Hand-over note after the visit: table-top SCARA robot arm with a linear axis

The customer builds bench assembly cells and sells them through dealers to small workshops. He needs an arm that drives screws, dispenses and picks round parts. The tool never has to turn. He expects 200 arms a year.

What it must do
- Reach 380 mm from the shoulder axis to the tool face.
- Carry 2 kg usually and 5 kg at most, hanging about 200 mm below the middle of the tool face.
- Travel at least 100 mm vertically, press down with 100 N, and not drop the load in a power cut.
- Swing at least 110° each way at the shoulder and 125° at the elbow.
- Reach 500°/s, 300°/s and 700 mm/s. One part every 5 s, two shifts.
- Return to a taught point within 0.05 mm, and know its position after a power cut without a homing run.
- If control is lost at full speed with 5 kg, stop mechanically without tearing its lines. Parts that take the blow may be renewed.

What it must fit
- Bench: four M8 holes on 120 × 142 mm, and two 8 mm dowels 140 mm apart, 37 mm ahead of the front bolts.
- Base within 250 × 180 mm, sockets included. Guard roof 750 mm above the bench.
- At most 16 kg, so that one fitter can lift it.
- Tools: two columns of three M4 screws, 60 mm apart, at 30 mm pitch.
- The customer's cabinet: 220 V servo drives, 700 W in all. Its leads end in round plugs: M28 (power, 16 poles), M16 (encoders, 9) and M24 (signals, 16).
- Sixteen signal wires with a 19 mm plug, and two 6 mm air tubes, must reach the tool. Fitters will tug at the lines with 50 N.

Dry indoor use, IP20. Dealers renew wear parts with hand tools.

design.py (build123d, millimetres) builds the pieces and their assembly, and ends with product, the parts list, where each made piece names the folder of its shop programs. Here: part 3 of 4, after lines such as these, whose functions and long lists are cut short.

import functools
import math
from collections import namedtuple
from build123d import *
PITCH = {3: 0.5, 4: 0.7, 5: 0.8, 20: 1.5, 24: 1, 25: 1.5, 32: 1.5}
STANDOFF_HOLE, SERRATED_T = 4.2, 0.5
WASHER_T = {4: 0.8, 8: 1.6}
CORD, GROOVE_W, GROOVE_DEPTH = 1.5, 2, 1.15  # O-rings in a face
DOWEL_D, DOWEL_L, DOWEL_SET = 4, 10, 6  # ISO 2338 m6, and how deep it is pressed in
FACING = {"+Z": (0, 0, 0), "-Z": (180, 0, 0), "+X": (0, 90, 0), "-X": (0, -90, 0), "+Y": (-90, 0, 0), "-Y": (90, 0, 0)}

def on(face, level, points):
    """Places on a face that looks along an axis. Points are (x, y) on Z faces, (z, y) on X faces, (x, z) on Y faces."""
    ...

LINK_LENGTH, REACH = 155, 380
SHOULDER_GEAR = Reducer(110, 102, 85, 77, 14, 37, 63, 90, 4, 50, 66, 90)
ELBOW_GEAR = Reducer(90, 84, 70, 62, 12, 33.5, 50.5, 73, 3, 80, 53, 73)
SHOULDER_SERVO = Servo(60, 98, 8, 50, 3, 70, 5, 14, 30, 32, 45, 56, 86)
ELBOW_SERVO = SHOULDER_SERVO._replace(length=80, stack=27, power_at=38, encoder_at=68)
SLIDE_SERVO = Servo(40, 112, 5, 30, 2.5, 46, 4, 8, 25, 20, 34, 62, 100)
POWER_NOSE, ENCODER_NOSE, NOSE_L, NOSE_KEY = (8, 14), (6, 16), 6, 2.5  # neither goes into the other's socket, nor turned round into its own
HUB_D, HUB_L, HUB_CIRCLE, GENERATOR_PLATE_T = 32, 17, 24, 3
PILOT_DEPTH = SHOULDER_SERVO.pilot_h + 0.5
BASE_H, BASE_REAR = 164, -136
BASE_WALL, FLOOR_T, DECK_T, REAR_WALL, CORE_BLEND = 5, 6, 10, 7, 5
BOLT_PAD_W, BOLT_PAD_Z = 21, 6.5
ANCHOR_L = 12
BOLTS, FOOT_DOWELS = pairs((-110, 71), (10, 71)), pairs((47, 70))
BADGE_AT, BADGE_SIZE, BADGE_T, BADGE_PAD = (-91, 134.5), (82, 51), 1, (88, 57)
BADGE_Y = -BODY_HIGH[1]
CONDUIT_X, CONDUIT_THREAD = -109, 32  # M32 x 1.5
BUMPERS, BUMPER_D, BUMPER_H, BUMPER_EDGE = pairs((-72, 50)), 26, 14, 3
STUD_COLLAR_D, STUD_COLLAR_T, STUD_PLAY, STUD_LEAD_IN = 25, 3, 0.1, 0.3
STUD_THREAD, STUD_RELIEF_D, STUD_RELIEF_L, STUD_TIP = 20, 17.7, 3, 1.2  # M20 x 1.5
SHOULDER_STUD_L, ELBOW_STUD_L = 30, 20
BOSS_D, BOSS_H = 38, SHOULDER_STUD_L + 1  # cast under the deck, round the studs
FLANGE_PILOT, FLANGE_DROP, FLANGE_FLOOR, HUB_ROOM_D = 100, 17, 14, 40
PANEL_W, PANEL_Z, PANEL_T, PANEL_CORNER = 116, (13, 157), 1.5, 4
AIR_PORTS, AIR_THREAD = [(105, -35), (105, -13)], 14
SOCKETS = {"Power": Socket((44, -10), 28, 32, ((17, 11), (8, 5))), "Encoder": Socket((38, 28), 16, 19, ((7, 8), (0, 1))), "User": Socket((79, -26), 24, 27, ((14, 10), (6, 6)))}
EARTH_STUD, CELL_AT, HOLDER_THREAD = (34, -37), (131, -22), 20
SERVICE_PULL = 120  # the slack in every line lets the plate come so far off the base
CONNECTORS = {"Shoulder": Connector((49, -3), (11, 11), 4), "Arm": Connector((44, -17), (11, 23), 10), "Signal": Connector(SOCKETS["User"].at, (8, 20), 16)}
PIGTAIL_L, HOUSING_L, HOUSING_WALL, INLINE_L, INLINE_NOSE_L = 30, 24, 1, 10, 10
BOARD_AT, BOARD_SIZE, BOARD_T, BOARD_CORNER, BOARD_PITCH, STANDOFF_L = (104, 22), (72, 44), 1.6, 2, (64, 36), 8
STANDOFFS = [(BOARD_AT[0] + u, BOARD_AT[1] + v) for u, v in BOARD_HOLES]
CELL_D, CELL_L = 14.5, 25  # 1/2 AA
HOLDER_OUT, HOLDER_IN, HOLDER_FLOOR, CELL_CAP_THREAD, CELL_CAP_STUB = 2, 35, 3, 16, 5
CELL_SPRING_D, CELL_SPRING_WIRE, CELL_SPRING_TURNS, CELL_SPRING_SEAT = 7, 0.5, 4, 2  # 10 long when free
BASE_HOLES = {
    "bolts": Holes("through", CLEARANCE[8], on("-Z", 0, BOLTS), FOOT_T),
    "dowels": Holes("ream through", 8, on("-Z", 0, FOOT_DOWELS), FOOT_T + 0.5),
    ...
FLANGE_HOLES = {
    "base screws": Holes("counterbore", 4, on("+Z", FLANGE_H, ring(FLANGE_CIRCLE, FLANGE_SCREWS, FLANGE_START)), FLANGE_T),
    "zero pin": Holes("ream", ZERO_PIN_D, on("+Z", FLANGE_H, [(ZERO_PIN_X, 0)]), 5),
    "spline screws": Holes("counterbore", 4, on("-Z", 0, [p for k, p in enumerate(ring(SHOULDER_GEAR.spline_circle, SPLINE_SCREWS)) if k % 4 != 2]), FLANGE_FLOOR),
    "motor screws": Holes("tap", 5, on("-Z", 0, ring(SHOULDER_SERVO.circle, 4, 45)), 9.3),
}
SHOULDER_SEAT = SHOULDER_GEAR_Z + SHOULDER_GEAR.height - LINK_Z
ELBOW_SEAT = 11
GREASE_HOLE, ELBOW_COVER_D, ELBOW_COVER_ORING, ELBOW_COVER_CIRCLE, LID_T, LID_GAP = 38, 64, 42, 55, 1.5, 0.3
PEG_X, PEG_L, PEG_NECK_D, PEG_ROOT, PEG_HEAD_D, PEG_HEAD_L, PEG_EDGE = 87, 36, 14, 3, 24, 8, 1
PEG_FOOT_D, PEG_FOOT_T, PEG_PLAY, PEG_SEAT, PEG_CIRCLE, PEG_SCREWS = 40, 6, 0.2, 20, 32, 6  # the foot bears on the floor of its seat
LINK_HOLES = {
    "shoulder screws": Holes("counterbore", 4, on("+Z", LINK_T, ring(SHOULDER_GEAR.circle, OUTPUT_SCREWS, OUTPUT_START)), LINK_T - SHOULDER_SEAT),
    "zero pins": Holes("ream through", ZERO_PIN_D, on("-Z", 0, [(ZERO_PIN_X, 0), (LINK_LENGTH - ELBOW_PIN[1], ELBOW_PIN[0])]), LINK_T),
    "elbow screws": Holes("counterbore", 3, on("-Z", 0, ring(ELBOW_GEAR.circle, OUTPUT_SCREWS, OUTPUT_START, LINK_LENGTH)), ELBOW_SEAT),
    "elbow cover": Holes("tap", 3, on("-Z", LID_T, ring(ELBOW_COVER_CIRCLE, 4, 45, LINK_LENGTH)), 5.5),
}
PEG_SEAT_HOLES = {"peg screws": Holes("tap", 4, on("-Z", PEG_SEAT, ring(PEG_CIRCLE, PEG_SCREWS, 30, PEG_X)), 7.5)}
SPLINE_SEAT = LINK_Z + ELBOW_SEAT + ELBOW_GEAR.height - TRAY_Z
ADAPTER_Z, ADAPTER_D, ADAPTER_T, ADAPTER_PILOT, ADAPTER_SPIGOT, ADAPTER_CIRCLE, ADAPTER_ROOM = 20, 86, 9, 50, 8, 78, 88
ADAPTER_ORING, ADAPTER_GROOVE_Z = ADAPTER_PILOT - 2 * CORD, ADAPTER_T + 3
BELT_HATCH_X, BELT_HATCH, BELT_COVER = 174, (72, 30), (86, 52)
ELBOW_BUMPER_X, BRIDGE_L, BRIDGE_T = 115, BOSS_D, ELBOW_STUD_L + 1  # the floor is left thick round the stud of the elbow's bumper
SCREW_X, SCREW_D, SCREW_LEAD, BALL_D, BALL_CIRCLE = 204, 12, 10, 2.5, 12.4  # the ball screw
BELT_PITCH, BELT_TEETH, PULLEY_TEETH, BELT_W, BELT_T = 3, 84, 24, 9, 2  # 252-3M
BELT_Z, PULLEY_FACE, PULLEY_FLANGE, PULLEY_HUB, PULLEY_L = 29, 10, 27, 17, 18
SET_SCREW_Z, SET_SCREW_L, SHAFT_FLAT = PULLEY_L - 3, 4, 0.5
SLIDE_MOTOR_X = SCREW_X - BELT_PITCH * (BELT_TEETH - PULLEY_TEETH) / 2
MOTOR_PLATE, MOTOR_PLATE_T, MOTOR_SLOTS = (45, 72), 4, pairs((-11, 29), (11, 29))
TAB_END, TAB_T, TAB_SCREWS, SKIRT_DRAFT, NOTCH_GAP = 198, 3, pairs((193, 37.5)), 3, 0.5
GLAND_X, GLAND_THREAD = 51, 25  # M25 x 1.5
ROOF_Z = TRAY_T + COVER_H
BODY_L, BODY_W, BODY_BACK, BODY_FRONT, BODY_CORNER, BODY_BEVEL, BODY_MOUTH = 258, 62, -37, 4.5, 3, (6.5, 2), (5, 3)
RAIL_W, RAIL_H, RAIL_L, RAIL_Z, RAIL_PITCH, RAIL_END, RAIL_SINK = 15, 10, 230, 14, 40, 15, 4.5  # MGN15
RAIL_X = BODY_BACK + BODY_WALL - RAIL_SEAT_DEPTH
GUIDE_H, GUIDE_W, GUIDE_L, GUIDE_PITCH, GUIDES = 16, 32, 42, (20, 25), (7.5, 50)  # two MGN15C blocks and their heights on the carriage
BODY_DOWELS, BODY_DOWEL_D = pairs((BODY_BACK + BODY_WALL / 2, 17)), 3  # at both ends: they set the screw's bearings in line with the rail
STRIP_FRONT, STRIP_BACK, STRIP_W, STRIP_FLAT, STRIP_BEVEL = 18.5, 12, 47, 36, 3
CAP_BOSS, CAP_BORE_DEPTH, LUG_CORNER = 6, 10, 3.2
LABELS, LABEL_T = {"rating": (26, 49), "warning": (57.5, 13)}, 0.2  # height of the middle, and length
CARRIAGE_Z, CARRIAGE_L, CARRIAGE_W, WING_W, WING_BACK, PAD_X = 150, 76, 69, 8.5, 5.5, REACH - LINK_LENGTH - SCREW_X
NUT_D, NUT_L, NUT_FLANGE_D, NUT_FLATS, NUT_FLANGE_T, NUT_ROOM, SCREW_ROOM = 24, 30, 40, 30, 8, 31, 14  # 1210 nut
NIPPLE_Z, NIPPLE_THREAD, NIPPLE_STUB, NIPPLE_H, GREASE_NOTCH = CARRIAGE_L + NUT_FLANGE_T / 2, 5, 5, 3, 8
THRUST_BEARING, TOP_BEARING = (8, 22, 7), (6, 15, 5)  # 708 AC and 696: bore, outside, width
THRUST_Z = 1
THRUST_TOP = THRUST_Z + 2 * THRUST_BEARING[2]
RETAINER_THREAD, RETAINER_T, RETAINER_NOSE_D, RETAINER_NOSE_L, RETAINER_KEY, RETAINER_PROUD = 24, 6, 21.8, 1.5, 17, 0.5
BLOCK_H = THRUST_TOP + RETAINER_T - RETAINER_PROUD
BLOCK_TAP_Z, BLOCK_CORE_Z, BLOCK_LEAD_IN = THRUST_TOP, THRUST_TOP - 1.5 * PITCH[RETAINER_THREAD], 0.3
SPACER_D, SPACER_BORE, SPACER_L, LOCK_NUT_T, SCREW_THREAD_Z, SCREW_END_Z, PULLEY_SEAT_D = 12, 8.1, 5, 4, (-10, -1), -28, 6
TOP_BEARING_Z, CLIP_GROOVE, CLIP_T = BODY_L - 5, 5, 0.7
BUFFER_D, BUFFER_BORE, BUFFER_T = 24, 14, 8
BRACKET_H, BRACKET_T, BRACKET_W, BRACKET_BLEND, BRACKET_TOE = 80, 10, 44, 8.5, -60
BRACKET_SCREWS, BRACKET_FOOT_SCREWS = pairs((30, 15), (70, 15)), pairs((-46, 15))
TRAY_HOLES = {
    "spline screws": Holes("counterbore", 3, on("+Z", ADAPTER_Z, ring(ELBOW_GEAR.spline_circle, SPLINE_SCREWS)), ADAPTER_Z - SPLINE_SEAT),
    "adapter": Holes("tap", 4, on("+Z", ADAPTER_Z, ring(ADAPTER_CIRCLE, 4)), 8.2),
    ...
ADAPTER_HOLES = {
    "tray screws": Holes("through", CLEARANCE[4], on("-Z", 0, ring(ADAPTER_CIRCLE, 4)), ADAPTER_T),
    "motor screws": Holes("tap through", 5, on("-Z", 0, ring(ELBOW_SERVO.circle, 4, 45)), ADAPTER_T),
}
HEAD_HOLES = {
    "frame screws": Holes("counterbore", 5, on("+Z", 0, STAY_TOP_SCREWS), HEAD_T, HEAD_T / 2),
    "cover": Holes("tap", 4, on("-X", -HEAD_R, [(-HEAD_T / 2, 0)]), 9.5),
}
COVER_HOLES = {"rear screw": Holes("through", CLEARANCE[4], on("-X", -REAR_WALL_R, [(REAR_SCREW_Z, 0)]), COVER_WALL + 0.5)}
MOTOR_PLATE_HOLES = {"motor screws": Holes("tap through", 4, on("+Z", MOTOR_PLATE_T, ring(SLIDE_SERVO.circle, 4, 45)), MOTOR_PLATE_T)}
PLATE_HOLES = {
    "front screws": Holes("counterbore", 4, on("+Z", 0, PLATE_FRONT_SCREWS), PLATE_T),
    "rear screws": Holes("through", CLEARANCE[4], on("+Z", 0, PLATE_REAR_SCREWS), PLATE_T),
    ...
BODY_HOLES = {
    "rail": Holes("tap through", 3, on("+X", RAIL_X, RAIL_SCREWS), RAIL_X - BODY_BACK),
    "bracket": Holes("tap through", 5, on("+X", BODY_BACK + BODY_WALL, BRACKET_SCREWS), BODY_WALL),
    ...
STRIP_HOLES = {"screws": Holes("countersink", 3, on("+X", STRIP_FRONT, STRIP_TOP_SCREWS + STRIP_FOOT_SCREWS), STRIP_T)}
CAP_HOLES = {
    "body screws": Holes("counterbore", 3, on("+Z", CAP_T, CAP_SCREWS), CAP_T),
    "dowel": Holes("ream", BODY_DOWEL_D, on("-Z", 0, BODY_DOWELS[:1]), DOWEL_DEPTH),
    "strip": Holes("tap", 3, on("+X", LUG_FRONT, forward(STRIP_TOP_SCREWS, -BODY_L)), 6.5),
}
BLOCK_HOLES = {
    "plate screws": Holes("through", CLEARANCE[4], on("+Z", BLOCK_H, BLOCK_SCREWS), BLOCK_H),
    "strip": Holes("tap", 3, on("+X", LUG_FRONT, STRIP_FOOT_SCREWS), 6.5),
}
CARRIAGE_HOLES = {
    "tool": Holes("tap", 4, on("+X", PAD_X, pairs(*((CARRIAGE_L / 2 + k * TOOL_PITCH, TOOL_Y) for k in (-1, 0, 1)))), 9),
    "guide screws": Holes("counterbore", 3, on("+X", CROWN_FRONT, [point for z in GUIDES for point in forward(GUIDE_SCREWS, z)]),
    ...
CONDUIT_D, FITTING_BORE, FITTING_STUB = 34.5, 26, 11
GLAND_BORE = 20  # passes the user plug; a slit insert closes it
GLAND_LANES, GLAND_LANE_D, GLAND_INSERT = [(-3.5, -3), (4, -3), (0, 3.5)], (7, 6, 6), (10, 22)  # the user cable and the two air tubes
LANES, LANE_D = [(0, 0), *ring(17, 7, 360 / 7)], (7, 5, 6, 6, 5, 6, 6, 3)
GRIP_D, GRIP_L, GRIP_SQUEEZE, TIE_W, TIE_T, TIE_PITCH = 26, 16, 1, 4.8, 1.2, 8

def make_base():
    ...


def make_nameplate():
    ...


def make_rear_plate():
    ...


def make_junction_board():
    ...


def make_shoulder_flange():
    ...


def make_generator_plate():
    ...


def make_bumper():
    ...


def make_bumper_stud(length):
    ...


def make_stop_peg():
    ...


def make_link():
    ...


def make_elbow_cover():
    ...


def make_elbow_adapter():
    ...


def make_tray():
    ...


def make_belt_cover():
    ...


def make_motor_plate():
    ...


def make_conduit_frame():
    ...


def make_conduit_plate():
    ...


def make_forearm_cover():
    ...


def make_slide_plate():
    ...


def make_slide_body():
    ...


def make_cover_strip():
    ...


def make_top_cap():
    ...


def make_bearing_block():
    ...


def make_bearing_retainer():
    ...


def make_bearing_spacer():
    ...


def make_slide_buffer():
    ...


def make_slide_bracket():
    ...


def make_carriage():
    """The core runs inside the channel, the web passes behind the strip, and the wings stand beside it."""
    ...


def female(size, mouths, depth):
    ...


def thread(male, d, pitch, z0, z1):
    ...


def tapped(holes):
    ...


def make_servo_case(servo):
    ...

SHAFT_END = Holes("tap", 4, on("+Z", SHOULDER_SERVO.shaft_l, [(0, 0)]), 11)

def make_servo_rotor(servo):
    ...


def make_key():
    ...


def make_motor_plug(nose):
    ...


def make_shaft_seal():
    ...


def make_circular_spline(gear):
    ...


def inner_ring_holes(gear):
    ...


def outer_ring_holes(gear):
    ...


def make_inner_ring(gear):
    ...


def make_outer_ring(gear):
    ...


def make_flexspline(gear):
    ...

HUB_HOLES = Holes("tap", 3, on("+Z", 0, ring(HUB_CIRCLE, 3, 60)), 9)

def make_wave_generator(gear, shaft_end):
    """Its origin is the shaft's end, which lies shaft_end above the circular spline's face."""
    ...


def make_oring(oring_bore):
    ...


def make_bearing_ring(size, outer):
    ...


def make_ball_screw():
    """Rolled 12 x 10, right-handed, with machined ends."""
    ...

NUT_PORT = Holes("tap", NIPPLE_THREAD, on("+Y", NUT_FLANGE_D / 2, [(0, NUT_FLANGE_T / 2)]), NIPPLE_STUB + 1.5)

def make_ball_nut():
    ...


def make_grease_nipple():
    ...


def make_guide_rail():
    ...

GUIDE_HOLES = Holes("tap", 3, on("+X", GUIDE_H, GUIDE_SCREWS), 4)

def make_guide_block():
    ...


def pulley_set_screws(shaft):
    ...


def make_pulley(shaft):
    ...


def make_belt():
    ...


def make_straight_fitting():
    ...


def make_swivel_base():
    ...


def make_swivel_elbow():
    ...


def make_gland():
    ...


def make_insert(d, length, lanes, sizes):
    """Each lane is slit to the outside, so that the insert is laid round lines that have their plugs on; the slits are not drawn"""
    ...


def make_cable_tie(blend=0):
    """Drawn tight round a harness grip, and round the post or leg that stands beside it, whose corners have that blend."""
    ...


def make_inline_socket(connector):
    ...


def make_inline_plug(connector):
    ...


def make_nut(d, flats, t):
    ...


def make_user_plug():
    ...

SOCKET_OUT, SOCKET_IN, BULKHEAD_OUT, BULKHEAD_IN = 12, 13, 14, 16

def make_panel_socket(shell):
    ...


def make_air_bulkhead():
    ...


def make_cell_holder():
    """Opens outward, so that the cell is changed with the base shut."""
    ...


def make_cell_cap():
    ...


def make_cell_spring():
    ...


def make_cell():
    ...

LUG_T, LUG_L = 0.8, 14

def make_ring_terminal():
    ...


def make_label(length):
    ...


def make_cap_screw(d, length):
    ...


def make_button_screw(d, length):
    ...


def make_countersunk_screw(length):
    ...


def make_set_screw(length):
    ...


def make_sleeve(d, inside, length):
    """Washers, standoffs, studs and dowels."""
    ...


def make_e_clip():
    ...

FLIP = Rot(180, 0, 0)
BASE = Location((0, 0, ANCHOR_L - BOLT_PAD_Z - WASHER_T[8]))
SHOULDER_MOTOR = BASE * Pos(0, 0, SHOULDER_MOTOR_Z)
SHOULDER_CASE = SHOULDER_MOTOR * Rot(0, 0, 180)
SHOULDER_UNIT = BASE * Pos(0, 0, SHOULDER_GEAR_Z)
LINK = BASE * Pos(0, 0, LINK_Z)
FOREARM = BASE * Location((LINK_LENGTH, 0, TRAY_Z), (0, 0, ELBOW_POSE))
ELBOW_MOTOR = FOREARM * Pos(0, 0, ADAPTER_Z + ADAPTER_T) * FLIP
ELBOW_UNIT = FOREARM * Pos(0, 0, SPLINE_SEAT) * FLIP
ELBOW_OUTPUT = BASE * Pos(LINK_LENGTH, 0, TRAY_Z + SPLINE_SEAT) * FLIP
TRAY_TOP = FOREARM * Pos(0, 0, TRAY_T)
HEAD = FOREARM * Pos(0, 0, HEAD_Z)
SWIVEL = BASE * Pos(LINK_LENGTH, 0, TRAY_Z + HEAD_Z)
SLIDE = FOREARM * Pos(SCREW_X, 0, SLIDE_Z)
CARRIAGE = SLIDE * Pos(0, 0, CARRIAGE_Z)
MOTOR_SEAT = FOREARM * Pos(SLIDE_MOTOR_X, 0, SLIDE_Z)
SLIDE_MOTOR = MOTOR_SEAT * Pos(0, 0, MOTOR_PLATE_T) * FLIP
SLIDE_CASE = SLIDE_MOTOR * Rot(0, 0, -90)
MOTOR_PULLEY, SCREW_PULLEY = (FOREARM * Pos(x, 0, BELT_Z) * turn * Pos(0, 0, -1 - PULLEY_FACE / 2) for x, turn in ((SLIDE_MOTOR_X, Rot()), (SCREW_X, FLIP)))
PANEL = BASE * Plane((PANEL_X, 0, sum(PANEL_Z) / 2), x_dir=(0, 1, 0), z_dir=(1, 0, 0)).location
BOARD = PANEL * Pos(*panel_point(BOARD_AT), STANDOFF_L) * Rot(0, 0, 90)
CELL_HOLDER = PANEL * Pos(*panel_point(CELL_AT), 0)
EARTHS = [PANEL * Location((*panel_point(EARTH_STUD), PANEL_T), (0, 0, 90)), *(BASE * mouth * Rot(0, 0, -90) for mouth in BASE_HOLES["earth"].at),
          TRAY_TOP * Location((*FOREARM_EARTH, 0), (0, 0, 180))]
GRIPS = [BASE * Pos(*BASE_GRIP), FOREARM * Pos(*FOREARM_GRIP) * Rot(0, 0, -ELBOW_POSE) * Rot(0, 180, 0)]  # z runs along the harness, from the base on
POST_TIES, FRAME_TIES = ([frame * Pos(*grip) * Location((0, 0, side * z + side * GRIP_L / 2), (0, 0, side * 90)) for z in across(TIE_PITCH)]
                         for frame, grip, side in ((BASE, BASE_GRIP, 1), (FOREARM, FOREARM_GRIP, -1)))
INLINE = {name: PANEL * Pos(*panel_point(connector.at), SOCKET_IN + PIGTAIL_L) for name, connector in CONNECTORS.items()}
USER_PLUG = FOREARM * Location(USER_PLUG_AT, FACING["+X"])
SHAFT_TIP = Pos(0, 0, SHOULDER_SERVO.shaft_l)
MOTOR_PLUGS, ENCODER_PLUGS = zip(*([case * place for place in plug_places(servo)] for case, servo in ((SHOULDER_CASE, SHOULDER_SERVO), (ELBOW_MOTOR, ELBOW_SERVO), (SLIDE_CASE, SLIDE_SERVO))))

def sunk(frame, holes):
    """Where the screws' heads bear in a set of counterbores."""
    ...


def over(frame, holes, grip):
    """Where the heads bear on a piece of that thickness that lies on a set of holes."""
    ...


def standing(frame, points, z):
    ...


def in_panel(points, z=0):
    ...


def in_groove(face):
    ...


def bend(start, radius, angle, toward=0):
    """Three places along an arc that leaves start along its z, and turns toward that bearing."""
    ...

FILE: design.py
def s_bend(start, end):
    """Two equal arcs between places that head the same way."""
    x, y, z = (start.inverse() * end).position
    angle, toward = 2 * math.atan2(math.hypot(x, y), z), math.degrees(math.atan2(y, x))
    arc = z / (2 * math.sin(angle)), math.degrees(angle)
    out = bend(start, *arc, toward)
    return [start, *out, *bend(out[-1], *arc, toward + 180)]


def set_screw_places(pulley, shaft):
    """One bears on the flat, the other on the round."""
    return [pulley * mouth * Pos(0, 0, (shaft - PULLEY_HUB) / 2 + SET_SCREW_L - flat) for mouth, flat in zip(pulley_set_screws(shaft).at, (SHAFT_FLAT, 0))]


if __name__ == "__main__":
    bumper, generator_plate, buffer, key, seal = make_bumper(), make_generator_plate(), make_slide_buffer(), make_key(), make_shaft_seal()
    motor_plug, encoder_plug, bulkhead, bulkhead_nut = make_motor_plug(POWER_NOSE), make_motor_plug(ENCODER_NOSE), make_air_bulkhead(), make_nut(AIR_THREAD, 17, 4)
    washer, standoff, dowel, body_dowel = make_sleeve(9, 4.3, WASHER_T[4]), make_sleeve(STANDOFF_HOLE, 3, STANDOFF_L), make_sleeve(DOWEL_D, 0, DOWEL_L), make_sleeve(BODY_DOWEL_D, 0, DOWEL_L)
    earth_washer, terminal, guide_block = make_sleeve(8, 4.3, SERRATED_T), make_ring_terminal(), make_guide_block()
    tie, post_tie = make_cable_tie(), make_cable_tie(CORE_BLEND / 2)
    thrust_inner, thrust_outer = make_bearing_ring(THRUST_BEARING, False), make_bearing_ring(THRUST_BEARING, True)
    countersunk, set_screw, cap, button = make_countersunk_screw(8), make_set_screw(SET_SCREW_L), make_cap_screw, make_button_screw
    motors, stud, grip = (SHOULDER_MOTOR, ELBOW_MOTOR), make_bumper_stud(SHOULDER_STUD_L), make_insert(GRIP_D, GRIP_L, LANES, LANE_D)
    thrust_places = [SLIDE * Pos(0, 0, THRUST_Z + k * THRUST_BEARING[2]) for k in range(2)]
    bumper_places = [*standing(BASE, BUMPERS, BASE_H), FOREARM * Pos(ELBOW_BUMPER_X, 0, 0) * FLIP]
    anchor, nut_place = BASE * Pos(*BOLTS[0], BOLT_PAD_Z), CARRIAGE * Pos(0, 0, CARRIAGE_L)

    def socket(name):
        return in_panel([SOCKETS[name].at])[0] * make_panel_socket(SOCKETS[name])

    def socket_nut(name):
        return in_panel([SOCKETS[name].at], PANEL_T)[0] * make_nut(SOCKETS[name].thread, SOCKETS[name].flats, 3)

    assembly = Compound(children=[
        BASE * make_base(),  # Base-1
        BASE * Location((BADGE_AT[0], BADGE_Y, BADGE_AT[1]), FACING["-Y"]) * make_nameplate(),  # Nameplate-1
        anchor * make_sleeve(16, 8.4, WASHER_T[8]),  # Anchor washer-1
        anchor * Pos(0, 0, WASHER_T[8]) * cap(8, ANCHOR_L),  # Anchor bolt-1
        BASE * Pos(CONDUIT_X, 0, BASE_H) * make_straight_fitting(),  # Straight fitting-1
        *[place * bumper for place in bumper_places],  # Bumper
        *[place * stud for place in bumper_places[:2]],  # Shoulder stud, thread lock
        bumper_places[2] * make_bumper_stud(ELBOW_STUD_L),  # Elbow stud, thread lock-1

        PANEL * make_rear_plate(),  # Rear plate-1
        *[place * button(4, 8) for place in over(BASE, BASE_HOLES["rear plate"], PANEL_T)],  # Rear plate screw
        socket("Power"),  # Power socket-1
        socket("Encoder"),  # Encoder socket-1
        socket("User"),  # User socket-1
        socket_nut("Power"),  # Power socket nut-1
        socket_nut("Encoder"),  # Encoder socket nut-1
        socket_nut("User"),  # Socket nut-1
        INLINE["Shoulder"] * make_inline_socket(CONNECTORS["Shoulder"]),  # Shoulder line socket-1
        INLINE["Shoulder"] * make_inline_plug(CONNECTORS["Shoulder"]),  # Shoulder line plug-1
        INLINE["Arm"] * make_inline_socket(CONNECTORS["Arm"]),  # Arm line socket-1
        INLINE["Arm"] * make_inline_plug(CONNECTORS["Arm"]),  # Arm line plug-1
        INLINE["Signal"] * make_inline_socket(CONNECTORS["Signal"]),  # Signal line socket-1
        INLINE["Signal"] * make_inline_plug(CONNECTORS["Signal"]),  # Signal line plug-1
        *[place * bulkhead for place in in_panel(AIR_PORTS)],  # Air bulkhead
        *[place * bulkhead_nut for place in in_panel(AIR_PORTS, PANEL_T)],  # Bulkhead nut
        *[place * standoff for place in in_panel(STANDOFFS)],  # Standoff
        BOARD * make_junction_board(),  # Junction board-1
        *[place * button(3, 6) for place in in_panel(STANDOFFS, STANDOFF_L + BOARD_T)],  # Board screw
        CELL_HOLDER * make_cell_holder(),  # Cell holder-1
        CELL_HOLDER * Pos(0, 0, PANEL_T) * make_nut(HOLDER_THREAD, 24, 3),  # Holder nut-1
        CELL_HOLDER * Pos(0, 0, HOLDER_IN - HOLDER_FLOOR - CELL_L) * make_cell(),  # Backup cell-1
        CELL_HOLDER * Pos(0, 0, -HOLDER_OUT) * FLIP * make_cell_cap(),  # Cell cap-1
        CELL_HOLDER * Pos(0, 0, CELL_CAP_STUB - CELL_SPRING_SEAT - HOLDER_OUT) * make_cell_spring(),  # Cell spring-1
        EARTHS[0] * Pos(0, 0, -PANEL_T) * make_sleeve(4, 0, 10),  # Earth stud-1
        *[place * earth_washer for place in EARTHS],  # Earth washer
        *[place * Pos(0, 0, SERRATED_T) * terminal for place in EARTHS],  # Earth terminal
        EARTHS[0] * Pos(0, 0, SERRATED_T + LUG_T) * make_nut(4, 7, 3.2),  # Earth nut-1
        *[place * Pos(0, 0, SERRATED_T + LUG_T) * cap(4, 10) for place in EARTHS[1:]],  # Earth screw

        SHOULDER_MOTOR * make_shoulder_flange(),  # Shoulder flange-1
        *[place * cap(4, 16) for place in sunk(SHOULDER_MOTOR, FLANGE_HOLES["base screws"])],  # Flange screw
        SHOULDER_CASE * make_servo_case(SHOULDER_SERVO),  # Shoulder motor-1
        SHOULDER_MOTOR * make_servo_rotor(SHOULDER_SERVO),  # Shoulder rotor-1
        *[place * cap(5, 16) for place in over(SHOULDER_MOTOR, FLANGE_HOLES["motor screws"], SHOULDER_SERVO.flange_t)],  # Shoulder motor screw
        SHOULDER_MOTOR * SHAFT_TIP * make_wave_generator(SHOULDER_GEAR, SHOULDER_SERVO.shaft_l - FLANGE_FLOOR),  # Shoulder wave generator-1
        SHOULDER_UNIT * make_circular_spline(SHOULDER_GEAR),  # Shoulder circular spline-1
        SHOULDER_UNIT * make_inner_ring(SHOULDER_GEAR),  # Shoulder bearing inner ring-1
        SHOULDER_UNIT * make_outer_ring(SHOULDER_GEAR),  # Shoulder bearing outer ring-1
        SHOULDER_UNIT * make_flexspline(SHOULDER_GEAR),  # Shoulder flexspline-1
        *[place * cap(4, 30) for place in sunk(SHOULDER_MOTOR, FLANGE_HOLES["spline screws"])],  # Shoulder spline screw
        in_groove(SHOULDER_UNIT) * make_oring(SHOULDER_GEAR.spline_oring),  # Shoulder spline O-ring-1
        in_groove(LINK * Pos(0, 0, SHOULDER_SEAT) * FLIP) * make_oring(SHOULDER_GEAR.brim_oring),  # Shoulder brim O-ring-1
        *[motor * Pos(0, 0, PILOT_DEPTH) * seal for motor in motors],  # Shaft seal
        *[motor * key for motor in motors],  # Key
        *[motor * SHAFT_TIP * generator_plate for motor in motors],  # Generator plate

        *[place * cap(3, 10) for motor in motors for place in over(motor * SHAFT_TIP, HUB_HOLES, GENERATOR_PLATE_T)],  # Generator screw, thread lock
        *[motor * SHAFT_TIP * Pos(0, 0, GENERATOR_PLATE_T) * cap(4, 12) for motor in motors],  # Shaft screw, thread lock

        LINK * make_link(),  # Link-1
        *[place * cap(4, 25) for place in sunk(LINK, LINK_HOLES["shoulder screws"])],  # Link screw
        LINK * Pos(PEG_X, 0, PEG_SEAT) * FLIP * make_stop_peg(),  # Stop peg-1
        *[place * cap(4, 12) for place in over(LINK, PEG_SEAT_HOLES["peg screws"], PEG_FOOT_T)],  # Peg screw, thread lock
        LINK * Pos(LINK_LENGTH, 0, 0) * make_elbow_cover(),  # Elbow cover-1
        in_groove(LINK * Pos(LINK_LENGTH, 0, LID_T) * FLIP) * make_oring(ELBOW_COVER_ORING),  # Elbow cover O-ring-1
        *[place * button(3, 6) for place in over(LINK, LINK_HOLES["elbow cover"], LID_T)],  # Elbow cover screw
        in_groove(LINK * Pos(LINK_LENGTH, 0, ELBOW_SEAT)) * make_oring(ELBOW_GEAR.brim_oring),  # Elbow brim O-ring-1
        ELBOW_OUTPUT * make_flexspline(ELBOW_GEAR),  # Elbow flexspline-1
        ELBOW_OUTPUT * make_outer_ring(ELBOW_GEAR),  # Elbow bearing outer ring-1
        *[place * cap(3, 16) for place in sunk(LINK, LINK_HOLES["elbow screws"])],  # Elbow output screw

        ELBOW_UNIT * make_inner_ring(ELBOW_GEAR),  # Elbow bearing inner ring-1
        ELBOW_UNIT * make_circular_spline(ELBOW_GEAR),  # Elbow circular spline-1
        in_groove(ELBOW_UNIT) * make_oring(ELBOW_GEAR.spline_oring),  # Elbow spline O-ring-1
        FOREARM * make_tray(),  # Tray-1
        *[place * cap(3, 25) for place in sunk(FOREARM, TRAY_HOLES["spline screws"])],  # Elbow spline screw
        ELBOW_MOTOR * make_elbow_adapter(),  # Elbow adapter-1
        ELBOW_MOTOR * Pos(0, 0, ADAPTER_GROOVE_Z + GROOVE_W / 2) * make_oring(ADAPTER_ORING),  # Adapter O-ring-1
        *[place * cap(4, 16) for place in over(FOREARM, TRAY_HOLES["adapter"], ADAPTER_T)],  # Adapter screw
        ELBOW_MOTOR * make_servo_case(ELBOW_SERVO),  # Elbow motor-1
        ELBOW_MOTOR * make_servo_rotor(ELBOW_SERVO),  # Elbow rotor-1
        *[place * cap(5, 16) for place in over(ELBOW_MOTOR, ADAPTER_HOLES["motor screws"], ELBOW_SERVO.flange_t)],  # Elbow motor screw
        ELBOW_MOTOR * SHAFT_TIP * make_wave_generator(ELBOW_GEAR, ELBOW_SERVO.shaft_l + SPLINE_SEAT - ADAPTER_Z - ADAPTER_T),  # Elbow wave generator-1
        FOREARM * Pos(BELT_HATCH_X, 0, 0) * make_belt_cover(),  # Belt cover-1
        *[place * button(3, 6) for place in over(FOREARM, TRAY_HOLES["belt cover"], LID_T)],  # Belt cover screw

        MOTOR_SEAT * make_motor_plate(),  # Motor plate-1
        *[place * washer for place in over(SLIDE, PLATE_HOLES["motor plate"], MOTOR_PLATE_T)],  # Motor plate washer
        *[place * cap(4, 12) for place in over(SLIDE, PLATE_HOLES["motor plate"], MOTOR_PLATE_T + WASHER_T[4])],  # Motor plate screw
        SLIDE_CASE * make_servo_case(SLIDE_SERVO),  # Slide motor-1
        SLIDE_MOTOR * make_servo_rotor(SLIDE_SERVO),  # Slide rotor-1
        *[place * cap(4, 10) for place in over(MOTOR_SEAT, MOTOR_PLATE_HOLES["motor screws"], SLIDE_SERVO.flange_t)],  # Slide motor screw
        MOTOR_PULLEY * make_pulley(SLIDE_SERVO.shaft),  # Motor pulley-1
        SCREW_PULLEY * make_pulley(PULLEY_SEAT_D),  # Screw pulley-1
        *[place * set_screw for place in set_screw_places(MOTOR_PULLEY, SLIDE_SERVO.shaft) + set_screw_places(SCREW_PULLEY, PULLEY_SEAT_D)],  # Set screw, thread lock
        FOREARM * Pos((SCREW_X + SLIDE_MOTOR_X) / 2, 0, BELT_Z - BELT_W / 2) * make_belt(),  # Belt-1

        SLIDE * make_slide_plate(),  # Slide plate-1
        *[place * dowel for place in over(FOREARM, TRAY_HOLES["dowels"], -DOWEL_SET) + over(BASE, BASE_HOLES["flange dowel"], -DOWEL_SET)],  # Dowel
        *[place * cap(4, 12) for place in sunk(SLIDE, PLATE_HOLES["front screws"])],  # Plate front screw
        *[place * cap(4, 16) for place in over(SLIDE, PLATE_HOLES["rear screws"], 0)],  # Plate rear screw
        SLIDE * make_slide_body(),  # Slide body-1
        *[place * body_dowel for place in over(SLIDE, BODY_HOLES["dowels"], -DOWEL_SET)],  # Body dowel
        *[place * cap(4, 12) for place in sunk(SLIDE, PLATE_HOLES["body screws"])],  # Body screw
        SLIDE * make_slide_bracket(),  # Slide bracket-1
        *[place * cap(4, 12) for place in sunk(SLIDE, PLATE_HOLES["bracket screws"])],  # Bracket foot screw
        *[SLIDE * place * cap(5, 16) for place in on("-X", BODY_BACK - BRACKET_T, BRACKET_SCREWS)],  # Bracket screw
        SLIDE * Pos(RAIL_X, 0, RAIL_Z) * make_guide_rail(),  # Guide rail-1
        *[place * cap(3, 10) for place in over(SLIDE, BODY_HOLES["rail"], RAIL_H - RAIL_SINK)],  # Rail screw
        SLIDE * make_bearing_block(),  # Bearing block-1
        *[place * thrust_outer for place in thrust_places],  # Thrust bearing outer ring
        *[place * thrust_inner for place in thrust_places],  # Thrust bearing inner ring
        SLIDE * Pos(0, 0, THRUST_TOP) * make_bearing_retainer(),  # Bearing retainer, thread lock-1
        *[place * cap(4, 30) for place in over(SLIDE, BLOCK_HOLES["plate screws"], 0)],  # Bearing block screw
        *[SLIDE * Pos(0, 0, z) * buffer for z in (THRUST_TOP + RETAINER_T, BODY_L - CAP_BOSS - BUFFER_T)],  # Slide buffer
        SLIDE * make_ball_screw(),  # Ball screw-1
        SLIDE * Pos(0, 0, THRUST_Z - SPACER_L) * make_bearing_spacer(),  # Bearing spacer-1
        SLIDE * Pos(0, 0, THRUST_Z - SPACER_L - LOCK_NUT_T) * make_nut(THRUST_BEARING[0], 13, LOCK_NUT_T),  # Lock nut, thread lock-1
        SLIDE * Pos(0, 0, TOP_BEARING_Z) * make_bearing_ring(TOP_BEARING, True),  # Top bearing outer ring-1
        SLIDE * Pos(0, 0, TOP_BEARING_Z) * make_bearing_ring(TOP_BEARING, False),  # Top bearing inner ring-1
        SLIDE * Pos(0, 0, TOP_BEARING_Z + TOP_BEARING[2]) * make_e_clip(),  # E-clip-1
        SLIDE * Pos(0, 0, BODY_L) * make_top_cap(),  # Top cap-1
        *[place * cap(3, 10) for place in sunk(SLIDE * Pos(0, 0, BODY_L), CAP_HOLES["body screws"])],  # Top cap screw
        SLIDE * make_cover_strip(),  # Cover strip-1
        *[place * countersunk for place in over(SLIDE, STRIP_HOLES["screws"], 0)],  # Strip screw
        SLIDE * Location((STRIP_FRONT, 0, LABELS["rating"][0]), FACING["+X"]) * make_label(LABELS["rating"][1]),  # Rating label-1
        SLIDE * Location((STRIP_FRONT, 0, LABELS["warning"][0]), FACING["+X"]) * make_label(LABELS["warning"][1]),  # Warning label-1

        CARRIAGE * make_carriage(),  # Carriage-1
        *[CARRIAGE * Pos(RAIL_X, 0, z) * guide_block for z in GUIDES],  # Guide block
        *[place * cap(3, 8) for place in sunk(CARRIAGE, CARRIAGE_HOLES["guide screws"])],  # Guide screw
        nut_place * make_ball_nut(),  # Ball nut-1
        nut_place * NUT_PORT.at[0] * make_grease_nipple(),  # Grease nipple-1
        *[place * cap(4, 16) for place in over(CARRIAGE, CARRIAGE_HOLES["nut"], NUT_FLANGE_T)],  # Ball nut screw

        TRAY_TOP * make_conduit_frame(),  # Conduit frame-1
        *[place * cap(5, 40) for place in sunk(FOREARM, TRAY_HOLES["frame screws"])],  # Frame screw
        HEAD * make_conduit_plate(),  # Conduit plate-1
        *[place * cap(5, 12) for place in sunk(HEAD, HEAD_HOLES["frame screws"])],  # Conduit plate screw
        *[place * motor_plug for place in MOTOR_PLUGS],  # Motor plug
        *[place * encoder_plug for place in ENCODER_PLUGS],  # Encoder plug
        *[place * grip for place in GRIPS],  # Harness grip
        *[place * tie for place in FRAME_TIES],  # Cable tie
        *[place * post_tie for place in POST_TIES],  # Base cable tie
        TRAY_TOP * make_forearm_cover(),  # Forearm cover-1
        TRAY_TOP * COVER_HOLES["rear screw"].at[0] * button(4, 8),  # Cover screw-1
        *[place * button(3, 8) for place in over(SLIDE, PLATE_HOLES["cover tabs"], TAB_T)],  # Tab screw
        HEAD * make_swivel_base(),  # Swivel base-1
        SWIVEL * make_swivel_elbow(),  # Swivel elbow-1
        HEAD * Pos(GLAND_X, 0, 0) * make_gland(),  # Gland-1
        HEAD * Pos(GLAND_X, 0, GLAND_INSERT[0]) * make_insert(GLAND_BORE, GLAND_INSERT[1] - GLAND_INSERT[0], GLAND_LANES, GLAND_LANE_D),  # Gland insert-1
        USER_PLUG * make_user_plug(),  # User plug-1
    ])

    def n(name, *which):
        """Copies of a piece: n("Dowel", 2) gives the first two, n("Dowel", 2, 4) the second to the fourth."""
        first, last = (1, *which)[-2:] if which else (1, 1)
        return [f"{name}-{k}" for k in range(first, last + 1)]

    def way(frame, direction):
        return list((frame * Pos(*direction)).position - frame.position)

    def spot(frame, *point):
        return list((frame * Pos(*point)).position)

    def made(folder, material, finish, threads=None):
        return {"folder": folder, "material": material, "finish": finish, **({"threads": threads} if threads else {})}

    def bought(name, finish, grams=None, threads=None, material=None):
        return {key: value for key, value in (("bought", name), ("finish", finish), ("grams", grams), ("threads", threads), ("material", material)) if value}

    def put(copies, direction=(0, 0, 1), travel=40, **more):
        return {"put": copies, "from": list(direction), "travel": travel, **more}

    def station(body, frame, point, direction):
        return [body, spot(frame, *point), list(Vector(way(frame, direction)).normalized())]

    ALU, SILVER, PALE, STEEL, BLACK = "aluminium 6061-T6", "#b4b4b6 anodised aluminium", "#d6d7d9 anodised aluminium", "steel", "black plastic"
    BELOW, REAR, INSIDE, AHEAD, BEHIND = (0, 0, -1), (-1, 0, 0), (1, 0, 0), way(FOREARM, (1, 0, 0)), way(FOREARM, (-1, 0, 0))
    LEFT, RIGHT = way(FOREARM, (0, 1, 0)), way(FOREARM, (0, -1, 0))

    SCREWS = {
        "ISO4762 M3x8": ["Guide screw"],
        "ISO4762 M3x10": ["Generator screw, thread lock", "Rail screw", "Top cap screw"],
        "ISO4762 M3x16": ["Elbow output screw"],
        "ISO4762 M3x25": ["Elbow spline screw"],
        "ISO4762 M4x10": ["Slide motor screw", "Earth screw"],
        "ISO4762 M4x12": ["Shaft screw, thread lock", "Peg screw, thread lock", "Motor plate screw", "Plate front screw", "Body screw", "Bracket foot screw"],
        "ISO4762 M4x16": ["Flange screw", "Adapter screw", "Plate rear screw", "Ball nut screw"],
        "ISO4762 M4x25": ["Link screw"],
        "ISO4762 M4x30": ["Shoulder spline screw", "Bearing block screw"],
        "ISO4762 M5x12": ["Conduit plate screw"],
        "ISO4762 M5x16": ["Shoulder motor screw", "Elbow motor screw", "Bracket screw"],
        "ISO4762 M5x40": ["Frame screw"],
        "ISO7380 M3x6": ["Board screw", "Elbow cover screw", "Belt cover screw"],
        "ISO7380 M3x8": ["Tab screw"],
        "ISO7380 M4x8": ["Rear plate screw", "Cover screw"],
        "ISO10642 M3x8": ["Strip screw"],
        f"ISO4026 M3x{SET_SCREW_L}": ["Set screw, thread lock"],
        "ISO7089 M4": ["Motor plate washer"], "ISO7089 M8": ["Anchor washer"], "ISO4032 M4": ["Earth nut"], "ISO4035 M8x1": ["Lock nut, thread lock"],
        "ISO2338 4x10": ["Dowel"], "ISO2338 3x10": ["Body dowel"], "DIN6799 5": ["E-clip"], "STANDOFF M3x8": ["Standoff"], "STUD M4x10": ["Earth stud"],
        "BEARING 696": ["Top bearing outer ring", "Top bearing inner ring"],
        f"ORING {SHOULDER_GEAR.spline_oring}x{CORD}": ["Shoulder spline O-ring"], f"ORING {SHOULDER_GEAR.brim_oring}x{CORD}": ["Shoulder brim O-ring"],
        f"ORING {ELBOW_GEAR.spline_oring}x{CORD}": ["Elbow spline O-ring"], f"ORING {ELBOW_GEAR.brim_oring}x{CORD}": ["Elbow brim O-ring"],
        f"ORING {ELBOW_COVER_ORING}x{CORD}": ["Elbow cover O-ring"], f"ORING {ADAPTER_ORING:g}x{CORD}": ["Adapter O-ring"],
    }

    BRIGHT = ("Link screw", "Flange screw", "Strip screw", "Top cap screw", "Tab screw", "Cover screw", "Rear plate screw")

    def reducer_pieces(joint, gear, size, grams):
        name = f"strain wave reducer size {size}, ratio {gear.ratio}:1, hat type, with crossed roller bearing, and Oldham coupling in the wave generator"
        parts = (("circular spline", None), ("bearing inner ring", tapped(inner_ring_holes(gear))), ("bearing outer ring", tapped(outer_ring_holes(gear))),
                 ("flexspline", None), ("wave generator", tapped(HUB_HOLES)))
        return {f"{joint} {part}": bought(name, "polished steel", weight, threads) for (part, threads), weight in zip(parts, grams)}

    def servo_pieces(joint, name, case_grams, rotor_grams, threads=None):
        return {f"{joint} motor": bought(name, "black paint", case_grams), f"{joint} rotor": bought(name, STEEL, rotor_grams, threads)}

    BALL_SCREW, GUIDE = "ball screw 1210 C7, 12 mm, lead 10 mm, ends machined, with flanged nut", "profile rail MGN15 x 230 with two matched blocks MGN15C"
    THRUST, SWIVEL_FITTING = "angular contact ball bearing 708 AC, 8 x 22 x 7, matched DB pair, light preload", "swivel conduit fitting, 45 degrees, AD34.5, M32 x 1.5"
    CELL_HOLDER_UNIT = "panel holder M20 for one 1/2 AA cell, with screw cap, contact spring, lead and plug"

    def panel_socket(name, rating, grams):
        shell = SOCKETS[name]
        return bought(f"round panel socket M{shell.thread}, {sum(count for _, count in shell.rings)} poles, {rating}", "chrome", grams, thread(True, shell.thread, 1, 0, SOCKET_IN - 4))

    def panel_nut(d, grams, t=3):
        return bought(f"panel nut M{d} x 1", "chrome", grams, thread(False, d, 1, 0, t))

    def bumper_stud(folder, length):
        return made(folder, "alloy steel 42CrMo4", "zinc steel", thread(True, STUD_THREAD, PITCH[STUD_THREAD], -STUD_COLLAR_T - STUD_RELIEF_L, -length))

    def stud_threads(face, level, points, depth):
        return female(STUD_THREAD, [mouth * Pos(0, 0, -STUD_COLLAR_T) for mouth in on(face, level, points)], depth - STUD_COLLAR_T)

    def inline_pieces(name, rating, grams):
        kind = f"keyed, latching in-line connector, {CONNECTORS[name].poles} poles, {rating}"
        return {f"{name} line socket": bought(f"socket of a {kind}", "white plastic", grams), f"{name} line plug": bought(f"plug of a {kind}", "white plastic", grams)}

    pieces = {
        "Base": made("base", "aluminium A356", "white paint", stud_threads("+Z", BASE_H, BUMPERS, BOSS_H)),
        "Nameplate": made("nameplate", "aluminium 5052-H32", "#cdc88c anodised aluminium"),
        "Rear plate": made("rear_plate", "galvanised steel DX51D", "zinc steel"),
        "Junction board": made("junction_board", "FR4", "green plastic"),
        "Shoulder flange": made("shoulder_flange", ALU, "polished aluminium"),
        "Generator plate": made("generator_plate", "steel C45", "blackened steel"),
        "Bumper": made("bumper", "TPU", "#e6e8c4 plastic"),
        "Shoulder stud, thread lock": bumper_stud("shoulder_stud", SHOULDER_STUD_L),
        "Elbow stud, thread lock": bumper_stud("elbow_stud", ELBOW_STUD_L),
        "Stop peg": made("stop_peg", "structural steel S355", "blackened steel"),
        "Link": made("link", ALU, SILVER),
        "Elbow cover": made("elbow_cover", "aluminium 5052-H32", SILVER),
        "Tray": made("tray", ALU, SILVER, stud_threads("-Z", 0, [(ELBOW_BUMPER_X, 0)], BRIDGE_T)),
        "Elbow adapter": made("elbow_adapter", ALU, "aluminium"),
        "Belt cover": made("belt_cover", "aluminium 5052-H32", SILVER),
        "Motor plate": made("motor_plate", "mild steel S235", "zinc steel"),
        "Conduit frame": made("conduit_frame", ALU, "aluminium"),
        "Conduit plate": made("conduit_plate", ALU, "black anodised aluminium"),
        "Forearm cover": made("forearm_cover", "ABS", "#dcdddf plastic"),
        "Slide plate": made("slide_plate", ALU, PALE),
        "Slide body": made("slide_body", "aluminium 6063-T6", PALE),
        "Slide bracket": made("slide_bracket", ALU, PALE),
        "Cover strip": made("cover_strip", "aluminium 6063-T6", PALE),
        "Top cap": made("top_cap", ALU, PALE),
        "Bearing block": made("bearing_block", ALU, PALE, thread(False, RETAINER_THREAD, PITCH[RETAINER_THREAD], BLOCK_H, BLOCK_TAP_Z)),
        "Bearing retainer, thread lock": made("bearing_retainer", "steel C45", "blackened steel", thread(True, RETAINER_THREAD, PITCH[RETAINER_THREAD], RETAINER_T, RETAINER_NOSE_L)),
        "Bearing spacer": made("bearing_spacer", "steel C45", "blackened steel"),
        "Slide buffer": made("slide_buffer", "rubber NBR", "black rubber"),
        "Carriage": made("carriage", ALU, PALE),
        **{piece: bought(standard, "zinc steel" * (piece in BRIGHT)) for standard, names in SCREWS.items() for piece in names},
        **reducer_pieces("Shoulder", SHOULDER_GEAR, 25, (240, 340, 440, 110, 180)),
        **reducer_pieces("Elbow", ELBOW_GEAR, 20, (150, 200, 270, 70, 120)),
        **servo_pieces("Shoulder", "AC servo motor 400 W 220 V, 1.27 N m, 3.8 N m peak, 5000 rpm, 60 mm frame, 17-bit absolute encoder", 830, 290, tapped(SHAFT_END)),
        **servo_pieces("Elbow", "AC servo motor 200 W 220 V, 0.64 N m, 1.9 N m peak, 5000 rpm, 60 mm frame, 17-bit absolute encoder", 590, 210, tapped(SHAFT_END)),
        **servo_pieces("Slide", "AC servo motor 100 W 220 V, 0.32 N m, 0.95 N m peak, 5000 rpm, 40 mm frame, 17-bit absolute encoder, 24 V holding brake 0.32 N m", 530, 110),
        "Anchor bolt": bought(f"ISO4762 M8x{ANCHOR_L}", "zinc steel"),
        "Motor plug": bought("keyed servo power plug, 6 poles, 250 V", BLACK, 6),
        "Encoder plug": bought("keyed servo encoder plug, 7 poles, screened", BLACK, 6),
        **inline_pieces("Shoulder", "4.2 mm pitch, 600 V 9 A", 2), **inline_pieces("Arm", "4.2 mm pitch, 600 V 9 A", 4), **inline_pieces("Signal", "2 mm pitch, 30 V 1 A", 2),
        "Key": bought("parallel key DIN 6885 A 5 x 5 x 14", STEEL, 2.5),
        "Shaft seal": bought("lip seal TC 14 x 24 x 6", "black rubber", 3, material="rubber NBR"),
        "Ball screw": bought(BALL_SCREW, STEEL, 210, thread(True, THRUST_BEARING[0], 1, *SCREW_THREAD_Z)),
        "Ball nut": bought(BALL_SCREW, "blackened steel", 115, tapped(NUT_PORT)),
        "Grease nipple": bought("flush grease nipple DIN 3405 A, M5", "zinc steel", 1.3, thread(True, NIPPLE_THREAD, PITCH[NIPPLE_THREAD], 0, -NIPPLE_STUB)),
        "Guide rail": bought(GUIDE, "blackened steel", 240),
        "Guide block": bought(GUIDE, "blackened steel", 59, tapped(GUIDE_HOLES)),
        "Thrust bearing outer ring": bought(THRUST, STEEL, 8),
        "Thrust bearing inner ring": bought(THRUST, STEEL, 4),
        "Motor pulley": bought("timing pulley HTD 3M, 24 teeth, bore 8", "aluminium", 14, tapped(pulley_set_screws(SLIDE_SERVO.shaft))),
        "Screw pulley": bought("timing pulley HTD 3M, 24 teeth, bore 6", "aluminium", 15, tapped(pulley_set_screws(PULLEY_SEAT_D))),
        "Belt": bought("toothed belt HTD 252-3M-9, 3 mm pitch", "black rubber", 6, material="rubber CR"),
        "Straight fitting": bought("straight conduit fitting AD34.5, M32 x 1.5", BLACK, 32, thread(True, CONDUIT_THREAD, 1.5, 0, -FITTING_STUB), "PA6"),
        "Swivel base": bought(SWIVEL_FITTING, BLACK, 14, thread(True, CONDUIT_THREAD, 1.5, 0, -FITTING_STUB), "PA6"),
        "Swivel elbow": bought(SWIVEL_FITTING, BLACK, 42, material="PA6"),
        "Harness grip": bought("slit multi-hole insert 27 x 16, eight lines", "black rubber", 7, material="rubber NBR"),
        **dict.fromkeys(("Cable tie", "Base cable tie"), bought("cable tie 4.8 x 160", BLACK, 1, material="PA6")),
        "Gland": bought("cable gland M25 x 1.5, bore 20", BLACK, 17, thread(True, GLAND_THREAD, 1.5, 0, -FITTING_STUB), "PA6"),
        "Gland insert": bought("slit three-hole insert for M25 glands", "black rubber", 3, material="rubber NBR"),
        "User plug": bought("round cable plug, 16 poles, 30 V 1 A", "chrome", 24),
        "Power socket": panel_socket("Power", "250 V 10 A", 34),
        "Encoder socket": panel_socket("Encoder", "30 V 1 A, screened", 12),
        "User socket": panel_socket("User", "30 V 1 A", 26),
        "Power socket nut": panel_nut(SOCKETS["Power"].thread, 6),
        "Encoder socket nut": panel_nut(SOCKETS["Encoder"].thread, 3),
        "Socket nut": panel_nut(SOCKETS["User"].thread, 4),
        "Air bulkhead": bought("push-in bulkhead union for 6 mm tube, M14 x 1", "chrome", 20, thread(True, AIR_THREAD, 1, 0, BULKHEAD_IN - 3)),
        "Bulkhead nut": panel_nut(AIR_THREAD, 3, 4),
        "Cell holder": bought(CELL_HOLDER_UNIT, BLACK, 7, thread(True, HOLDER_THREAD, 1, 0, 9) + thread(False, CELL_CAP_THREAD, 1, -HOLDER_OUT, CELL_CAP_STUB - HOLDER_OUT + 1.5), "PA6"),
        "Cell cap": bought(CELL_HOLDER_UNIT, BLACK, 3, thread(True, CELL_CAP_THREAD, 1, 0, -CELL_CAP_STUB), "PA6"),
        "Cell spring": bought(CELL_HOLDER_UNIT, "chrome", 0.1, material="spring steel"),
        "Holder nut": panel_nut(HOLDER_THREAD, 4),
        "Backup cell": bought("primary cell ER14250, 3.6 V 1.2 Ah", "#3050a0 plastic", 9),
        "Earth washer": bought("serrated lock washer DIN 6798 A 4.3", "zinc steel", 0.1),
        "Earth terminal": bought("ring terminal M4, 1.5 mm2", "tin", 1),
        "Rating label": bought("self-adhesive foil label 35 x 49", "#e8e8e8 plastic", 0.3, material="PET"),
        "Warning label": bought("self-adhesive foil label 35 x 13", "#d8cc50 plastic", 0.1, material="PET"),
    }

    def generator_set(joint, k):
        """What turns with a joint motor's shaft."""
        return [f"{joint} rotor-1", f"{joint} wave generator-1", f"Key-{k}", f"Generator plate-{k}", f"Shaft screw, thread lock-{k}", *n("Generator screw, thread lock", 3 * k - 2, 3 * k)]

    def first(*names):
        return [f"{name}-1" for name in names]

    bodies = {
        "base": ["Base-1"],
        "shoulder rotor": generator_set("Shoulder", 1),
        "link": [*first("Link", "Shoulder bearing outer ring", "Shoulder flexspline", "Shoulder brim O-ring", "Stop peg", "Elbow cover", "Elbow cover O-ring",
                        "Elbow brim O-ring", "Elbow flexspline", "Elbow bearing outer ring"),
                 *n("Link screw", 12), *n("Peg screw, thread lock", PEG_SCREWS), *n("Elbow cover screw", 4), *n("Elbow output screw", 12)],
        "elbow rotor": generator_set("Elbow", 2),
        "forearm": [*first("Tray", "Elbow bearing inner ring", "Elbow circular spline", "Elbow spline O-ring", "Elbow adapter", "Adapter O-ring", "Elbow motor", "Belt cover",
                           "Motor plate", "Slide motor", "Belt", "Slide plate", "Slide body", "Slide bracket", "Guide rail", "Bearing block", "Bearing retainer, thread lock",
                           "Top bearing outer ring", "Top cap", "Cover strip", "Rating label", "Warning label", "Conduit frame", "Conduit plate", "Elbow stud, thread lock",
                           "Forearm cover", "Cover screw", "Swivel base", "Gland", "Gland insert"),
                    "User plug-1",
                    "Shaft seal-2", "Bumper-3", "Harness grip-2", "Earth washer-5", "Earth terminal-5", "Earth screw-4", *n("Motor plug", 2, 3), *n("Encoder plug", 2, 3),
                    *n("Elbow spline screw", 16), *n("Rail screw", 6), *n("Cable tie", 2),
                    *(copy for name in ("Adapter screw", "Elbow motor screw", "Belt cover screw", "Motor plate washer", "Motor plate screw", "Slide motor screw", "Body screw",
                                        "Bracket screw", "Bearing block screw", "Strip screw", "Body dowel") for copy in n(name, 4)),
                    *(copy for name in ("Dowel", "Plate front screw", "Plate rear screw", "Bracket foot screw", "Thrust bearing outer ring", "Slide buffer", "Top cap screw",
                                        "Frame screw", "Conduit plate screw", "Tab screw") for copy in n(name, 2))],
        "slide rotor": [*first("Slide rotor", "Motor pulley"), *n("Set screw, thread lock", 2)],
        "screw": [*first("Ball screw", "Screw pulley", "Bearing spacer", "Lock nut, thread lock", "Top bearing inner ring", "E-clip"), *n("Thrust bearing inner ring", 2), *n("Set screw, thread lock", 3, 4)],
        "carriage": [*first("Carriage", "Ball nut", "Grease nipple"), *n("Guide block", 2), *n("Guide screw", 8), *n("Ball nut screw", 4)],
        "swivel": ["Swivel elbow-1"],
    }

    def hinge(name, base, moves, frame, **more):
        return {"name": name, "type": "hinge", "on": base, "moves": moves, "at": list(frame.position), "axis": [0, 0, 1], **more}

    def motor_steps(joint, k, frame):
        """Seal, motor and wave generator go onto the flange or adapter that the group starts with."""
        out, back = way(frame, (0, 0, 1)), way(frame, BELOW)
        return [put([f"Shaft seal-{k}"], back), put(first(f"{joint} motor", f"{joint} rotor"), back), put(n(f"{joint} motor screw", 4), back, 120),
                {"put": [f"Key-{k}"], "path": [way(frame, (8, 0, 0)), way(frame, (0, 0, 40))]}, put(first(f"{joint} wave generator"), out),
                put([f"Generator plate-{k}"], out), put([*n("Generator screw, thread lock", 3 * k - 2, 3 * k), f"Shaft screw, thread lock-{k}"], out)]

    def reducer(joint):
        return first(*(f"{joint} {part}" for part in ("circular spline", "bearing inner ring", "bearing outer ring", "flexspline")))

    PASS_Z = 180  # over both motors and under the frame's bar

    def fed(copy, frame, place, *corners):
        """A plug or terminal of the finished harness: from its place, it is drawn back through these points of that frame."""
        points = [place.position, *(Vector(spot(frame, *corner)) for corner in corners)]
        return {"put": [copy], "path": [list(end - start) for start, end in zip(points, points[1:])]}

    def through_roof(copy, place, off, height):
        """It comes down through the conduit plate's port, crosses to its place at that height, and goes home along off."""
        x, y, z = spot(FOREARM.inverse() * place, *off)
        return fed(copy, FOREARM, place, (x, y, z), (x, y, height), (x, 0, height), (0, 0, height), (0, 0, ROOF_Z + 20))

    def through_deck(copy, place, middle, height):
        """Its middle comes down through the base's port, and crosses to its place at that height."""
        x, y, _ = spot(BASE.inverse() * place, *middle)
        return fed(copy, BASE, place * Pos(*middle), (x, y, height), (CONDUIT_X, y, height), (CONDUIT_X, 0, height), (CONDUIT_X, 0, BASE_H + 20))

    order = [
        {"put": ["Base-1"]},
        put(["Anchor washer-1"], (0, -1, 0)), put(["Anchor bolt-1"], travel=22),
        put(["Nameplate-1"], (0, -1, 0)), put(["Dowel-3"]),
        {"group": "shoulder drive", "steps": [
            {"put": ["Shoulder flange-1"]}, *motor_steps("Shoulder", 1, SHOULDER_MOTOR), put(["Shoulder spline O-ring-1"]), put(reducer("Shoulder")),
            put(n("Shoulder spline screw", 12), BELOW, 130)]},
        put(["@shoulder drive"], travel=130), put(n("Flange screw", 8)),
        put(n("Shoulder stud, thread lock", 2)), put(n("Bumper", 2)), put(first("Motor plug", "Encoder plug", "Shoulder line plug"), REAR, 120),
        {"group": "link", "steps": [
            {"put": ["Link-1"]}, put(first("Shoulder brim O-ring", "Elbow cover O-ring", "Stop peg"), BELOW), put([*n("Peg screw, thread lock", PEG_SCREWS), "Elbow cover-1"], BELOW),
            put(n("Elbow cover screw", 4), BELOW), put(["Elbow brim O-ring-1"]), put(reducer("Elbow")), put(n("Elbow output screw", 12), BELOW)]},
        put(["@link"]), put(n("Link screw", 12)),
        {"group": "tray", "steps": [
            {"put": ["Tray-1"]}, put(first("Elbow spline O-ring", "Elbow stud, thread lock"), BELOW), put(["Bumper-3"], BELOW), put(n("Dowel", 2))]},
        put(["@tray"]), put(n("Elbow spline screw", 16), travel=50),
        {"group": "elbow drive", "steps": [{"put": ["Elbow adapter-1"]}, put(["Adapter O-ring-1"], BELOW), *motor_steps("Elbow", 2, ELBOW_MOTOR)]},
        put(["@elbow drive"], travel=60), put(n("Adapter screw", 4), travel=100),

        {"group": "slide foot", "steps": [
            {"put": ["Slide plate-1"]}, put(["Bearing block-1"]), put(["Thrust bearing outer ring-1", "Thrust bearing inner ring-1"]),
            put(["Thrust bearing outer ring-2", "Thrust bearing inner ring-2"]), put(["Bearing retainer, thread lock-1"]), put([*n("Bearing block screw", 4), "Slide buffer-1"])]},
        {"group": "slide head", "steps": [{"put": ["Top cap-1"]}, put(["Slide buffer-2"], BELOW)]},
        {"group": "ball screw", "steps": [{"put": first("Ball screw", "Ball nut")}, put(["Grease nipple-1"], LEFT)]},
        {"group": "slide drive", "steps": [
            {"put": ["Motor plate-1"]}, put(first("Slide motor", "Slide rotor")), put(n("Slide motor screw", 4), travel=125),
            put(["Motor pulley-1"], BELOW), put(["Set screw, thread lock-1"], AHEAD), put(["Set screw, thread lock-2"], LEFT, 50)]},
        {"group": "slide", "steps": [
            {"put": ["Slide body-1"]}, put(n("Body dowel", 2), BELOW), put(n("Body dowel", 3, 4)), put(["Guide rail-1", *n("Guide block", 2)], AHEAD),
            put(n("Rail screw", 3), AHEAD),  # tightened with the rail pressed against its shoulder
            put(n("Rail screw", 4, 6), AHEAD, aside=dict.fromkeys(n("Guide block", 2), [0, 0, -110])), put(["Carriage-1"], AHEAD), put(n("Guide screw", 8), AHEAD),
            put(["@ball screw"], travel=300), put(["@slide foot"], BELOW, 80), put(n("Body screw", 4), BELOW),
            put(["Slide bracket-1"], BEHIND, 80), put(n("Bracket screw", 4), BEHIND), put(n("Bracket foot screw", 2), BELOW),
            put(["Bearing spacer-1"], BELOW, 50), put(["Lock nut, thread lock-1"], BELOW),
            put(n("Ball nut screw", 4)),  # tightened with the carriage run down to the thrust bearings, where the screw centres the nut
            put(["Screw pulley-1"], BELOW), put(["Set screw, thread lock-3"], AHEAD), put(["Set screw, thread lock-4"], RIGHT, 60),
            put(first("Top bearing outer ring", "Top bearing inner ring")), put(["E-clip-1"], BEHIND, 10), put(["@slide head"]), put(n("Top cap screw", 2)),
            put(["Cover strip-1"], AHEAD), put(n("Strip screw", 4), AHEAD), put(first("Rating label", "Warning label"), AHEAD),
            put(["@slide drive"]), put(n("Motor plate washer", 4)), put(n("Motor plate screw", 4)),
            # On the bench, with both pulleys in the open: the motor is slid in, the belt laid over the flanges, and the motor drawn back on a spring scale.
            {"put": ["Belt-1"], "in_place": "wound"}]},
        put(["@slide"]), put([*n("Plate front screw", 2), *n("Plate rear screw", 2)]),
        put(["Belt cover-1"], BELOW), put(n("Belt cover screw", 4), BELOW),
        put(["Conduit frame-1"], travel=130), put(n("Frame screw", 2), BELOW, 50), put(["Conduit plate-1"]), put(n("Conduit plate screw", 2)),
        # The harness comes finished and tested from the bench, with its conduit and both fittings on. Its plugs go one by one through the cover's roof,
        # which waits up the conduit, and through the plate's port; the user plug and the air tubes go on up through the gland's port.
        *(through_roof(f"{kind} plug-{k}", plugs[k - 1], (NOSE_L + 1, 0, 0), PASS_Z) for k in (3, 2) for kind, plugs in (("Motor", MOTOR_PLUGS), ("Encoder", ENCODER_PLUGS))),
        put(["Earth washer-5"]), through_roof("Earth terminal-5", EARTHS[4], (0, 0, 5), PASS_Z), put(["Earth screw-4"]),
        put(["Harness grip-2"], BEHIND, 20), {"put": n("Cable tie", 2), "in_place": "tied"},
        put(["Forearm cover-1"], travel=280), put(["Cover screw-1"], BEHIND), put(n("Tab screw", 2), travel=280),
        # The swivel's base is screwed in, and out for service, by its flats: it grips no line, so elbow and harness stand still.
        put(first("Swivel base", "Swivel elbow")), put(["User plug-1"], LEFT), put(["Gland-1"]), put(["Gland insert-1"]),
        # The other end goes down through the base's port. Its fitting is screwed in round the loose lines, and the conduit clicks into it.
        *(through_deck(f"{name} line plug-1", INLINE[name], (0, 0, HOUSING_L), 110) for name in ("Arm", "Signal")),
        put(n("Earth washer", 2, 4), REAR), put(["Earth terminal-3"], REAR), put(["Earth screw-2"], REAR), put(["Straight fitting-1"]),
        put(["Harness grip-1"], REAR, 20), {"put": n("Base cable tie", 2), "in_place": "tied"},
        {"group": "rear panel", "steps": [
            {"put": ["Rear plate-1"]}, put([*n("Standoff", 4), "Earth stud-1"], REAR), put(["Power socket-1"], REAR), put(["Power socket nut-1"], INSIDE),
            put([*first("Encoder socket", "User socket", "Cell holder"), *n("Air bulkhead", 2)], REAR),
            put([*first("Encoder socket nut", "Socket nut", "Holder nut"), *n("Bulkhead nut", 2)], INSIDE),
            *(put([f"Earth {part}-1"], INSIDE) for part in ("washer", "terminal", "nut")), put(["Junction board-1"], INSIDE), put(n("Board screw", 4), INSIDE)]},
        # With the plate held off the base, its two earth leads are screwed to the rib, and the connectors, the board's plugs and the air tubes are pushed home.
        put(["Earth terminal-2", "Earth terminal-4"], REAR), put(["Earth screw-1", "Earth screw-3"], REAR), put(first(*(f"{name} line socket" for name in CONNECTORS)), REAR, 80),
        put(["@rear panel"], REAR, SERVICE_PULL), put(n("Rear plate screw", 6), REAR), put(["Backup cell-1"], REAR), put(first("Cell cap", "Cell spring"), REAR),
    ]
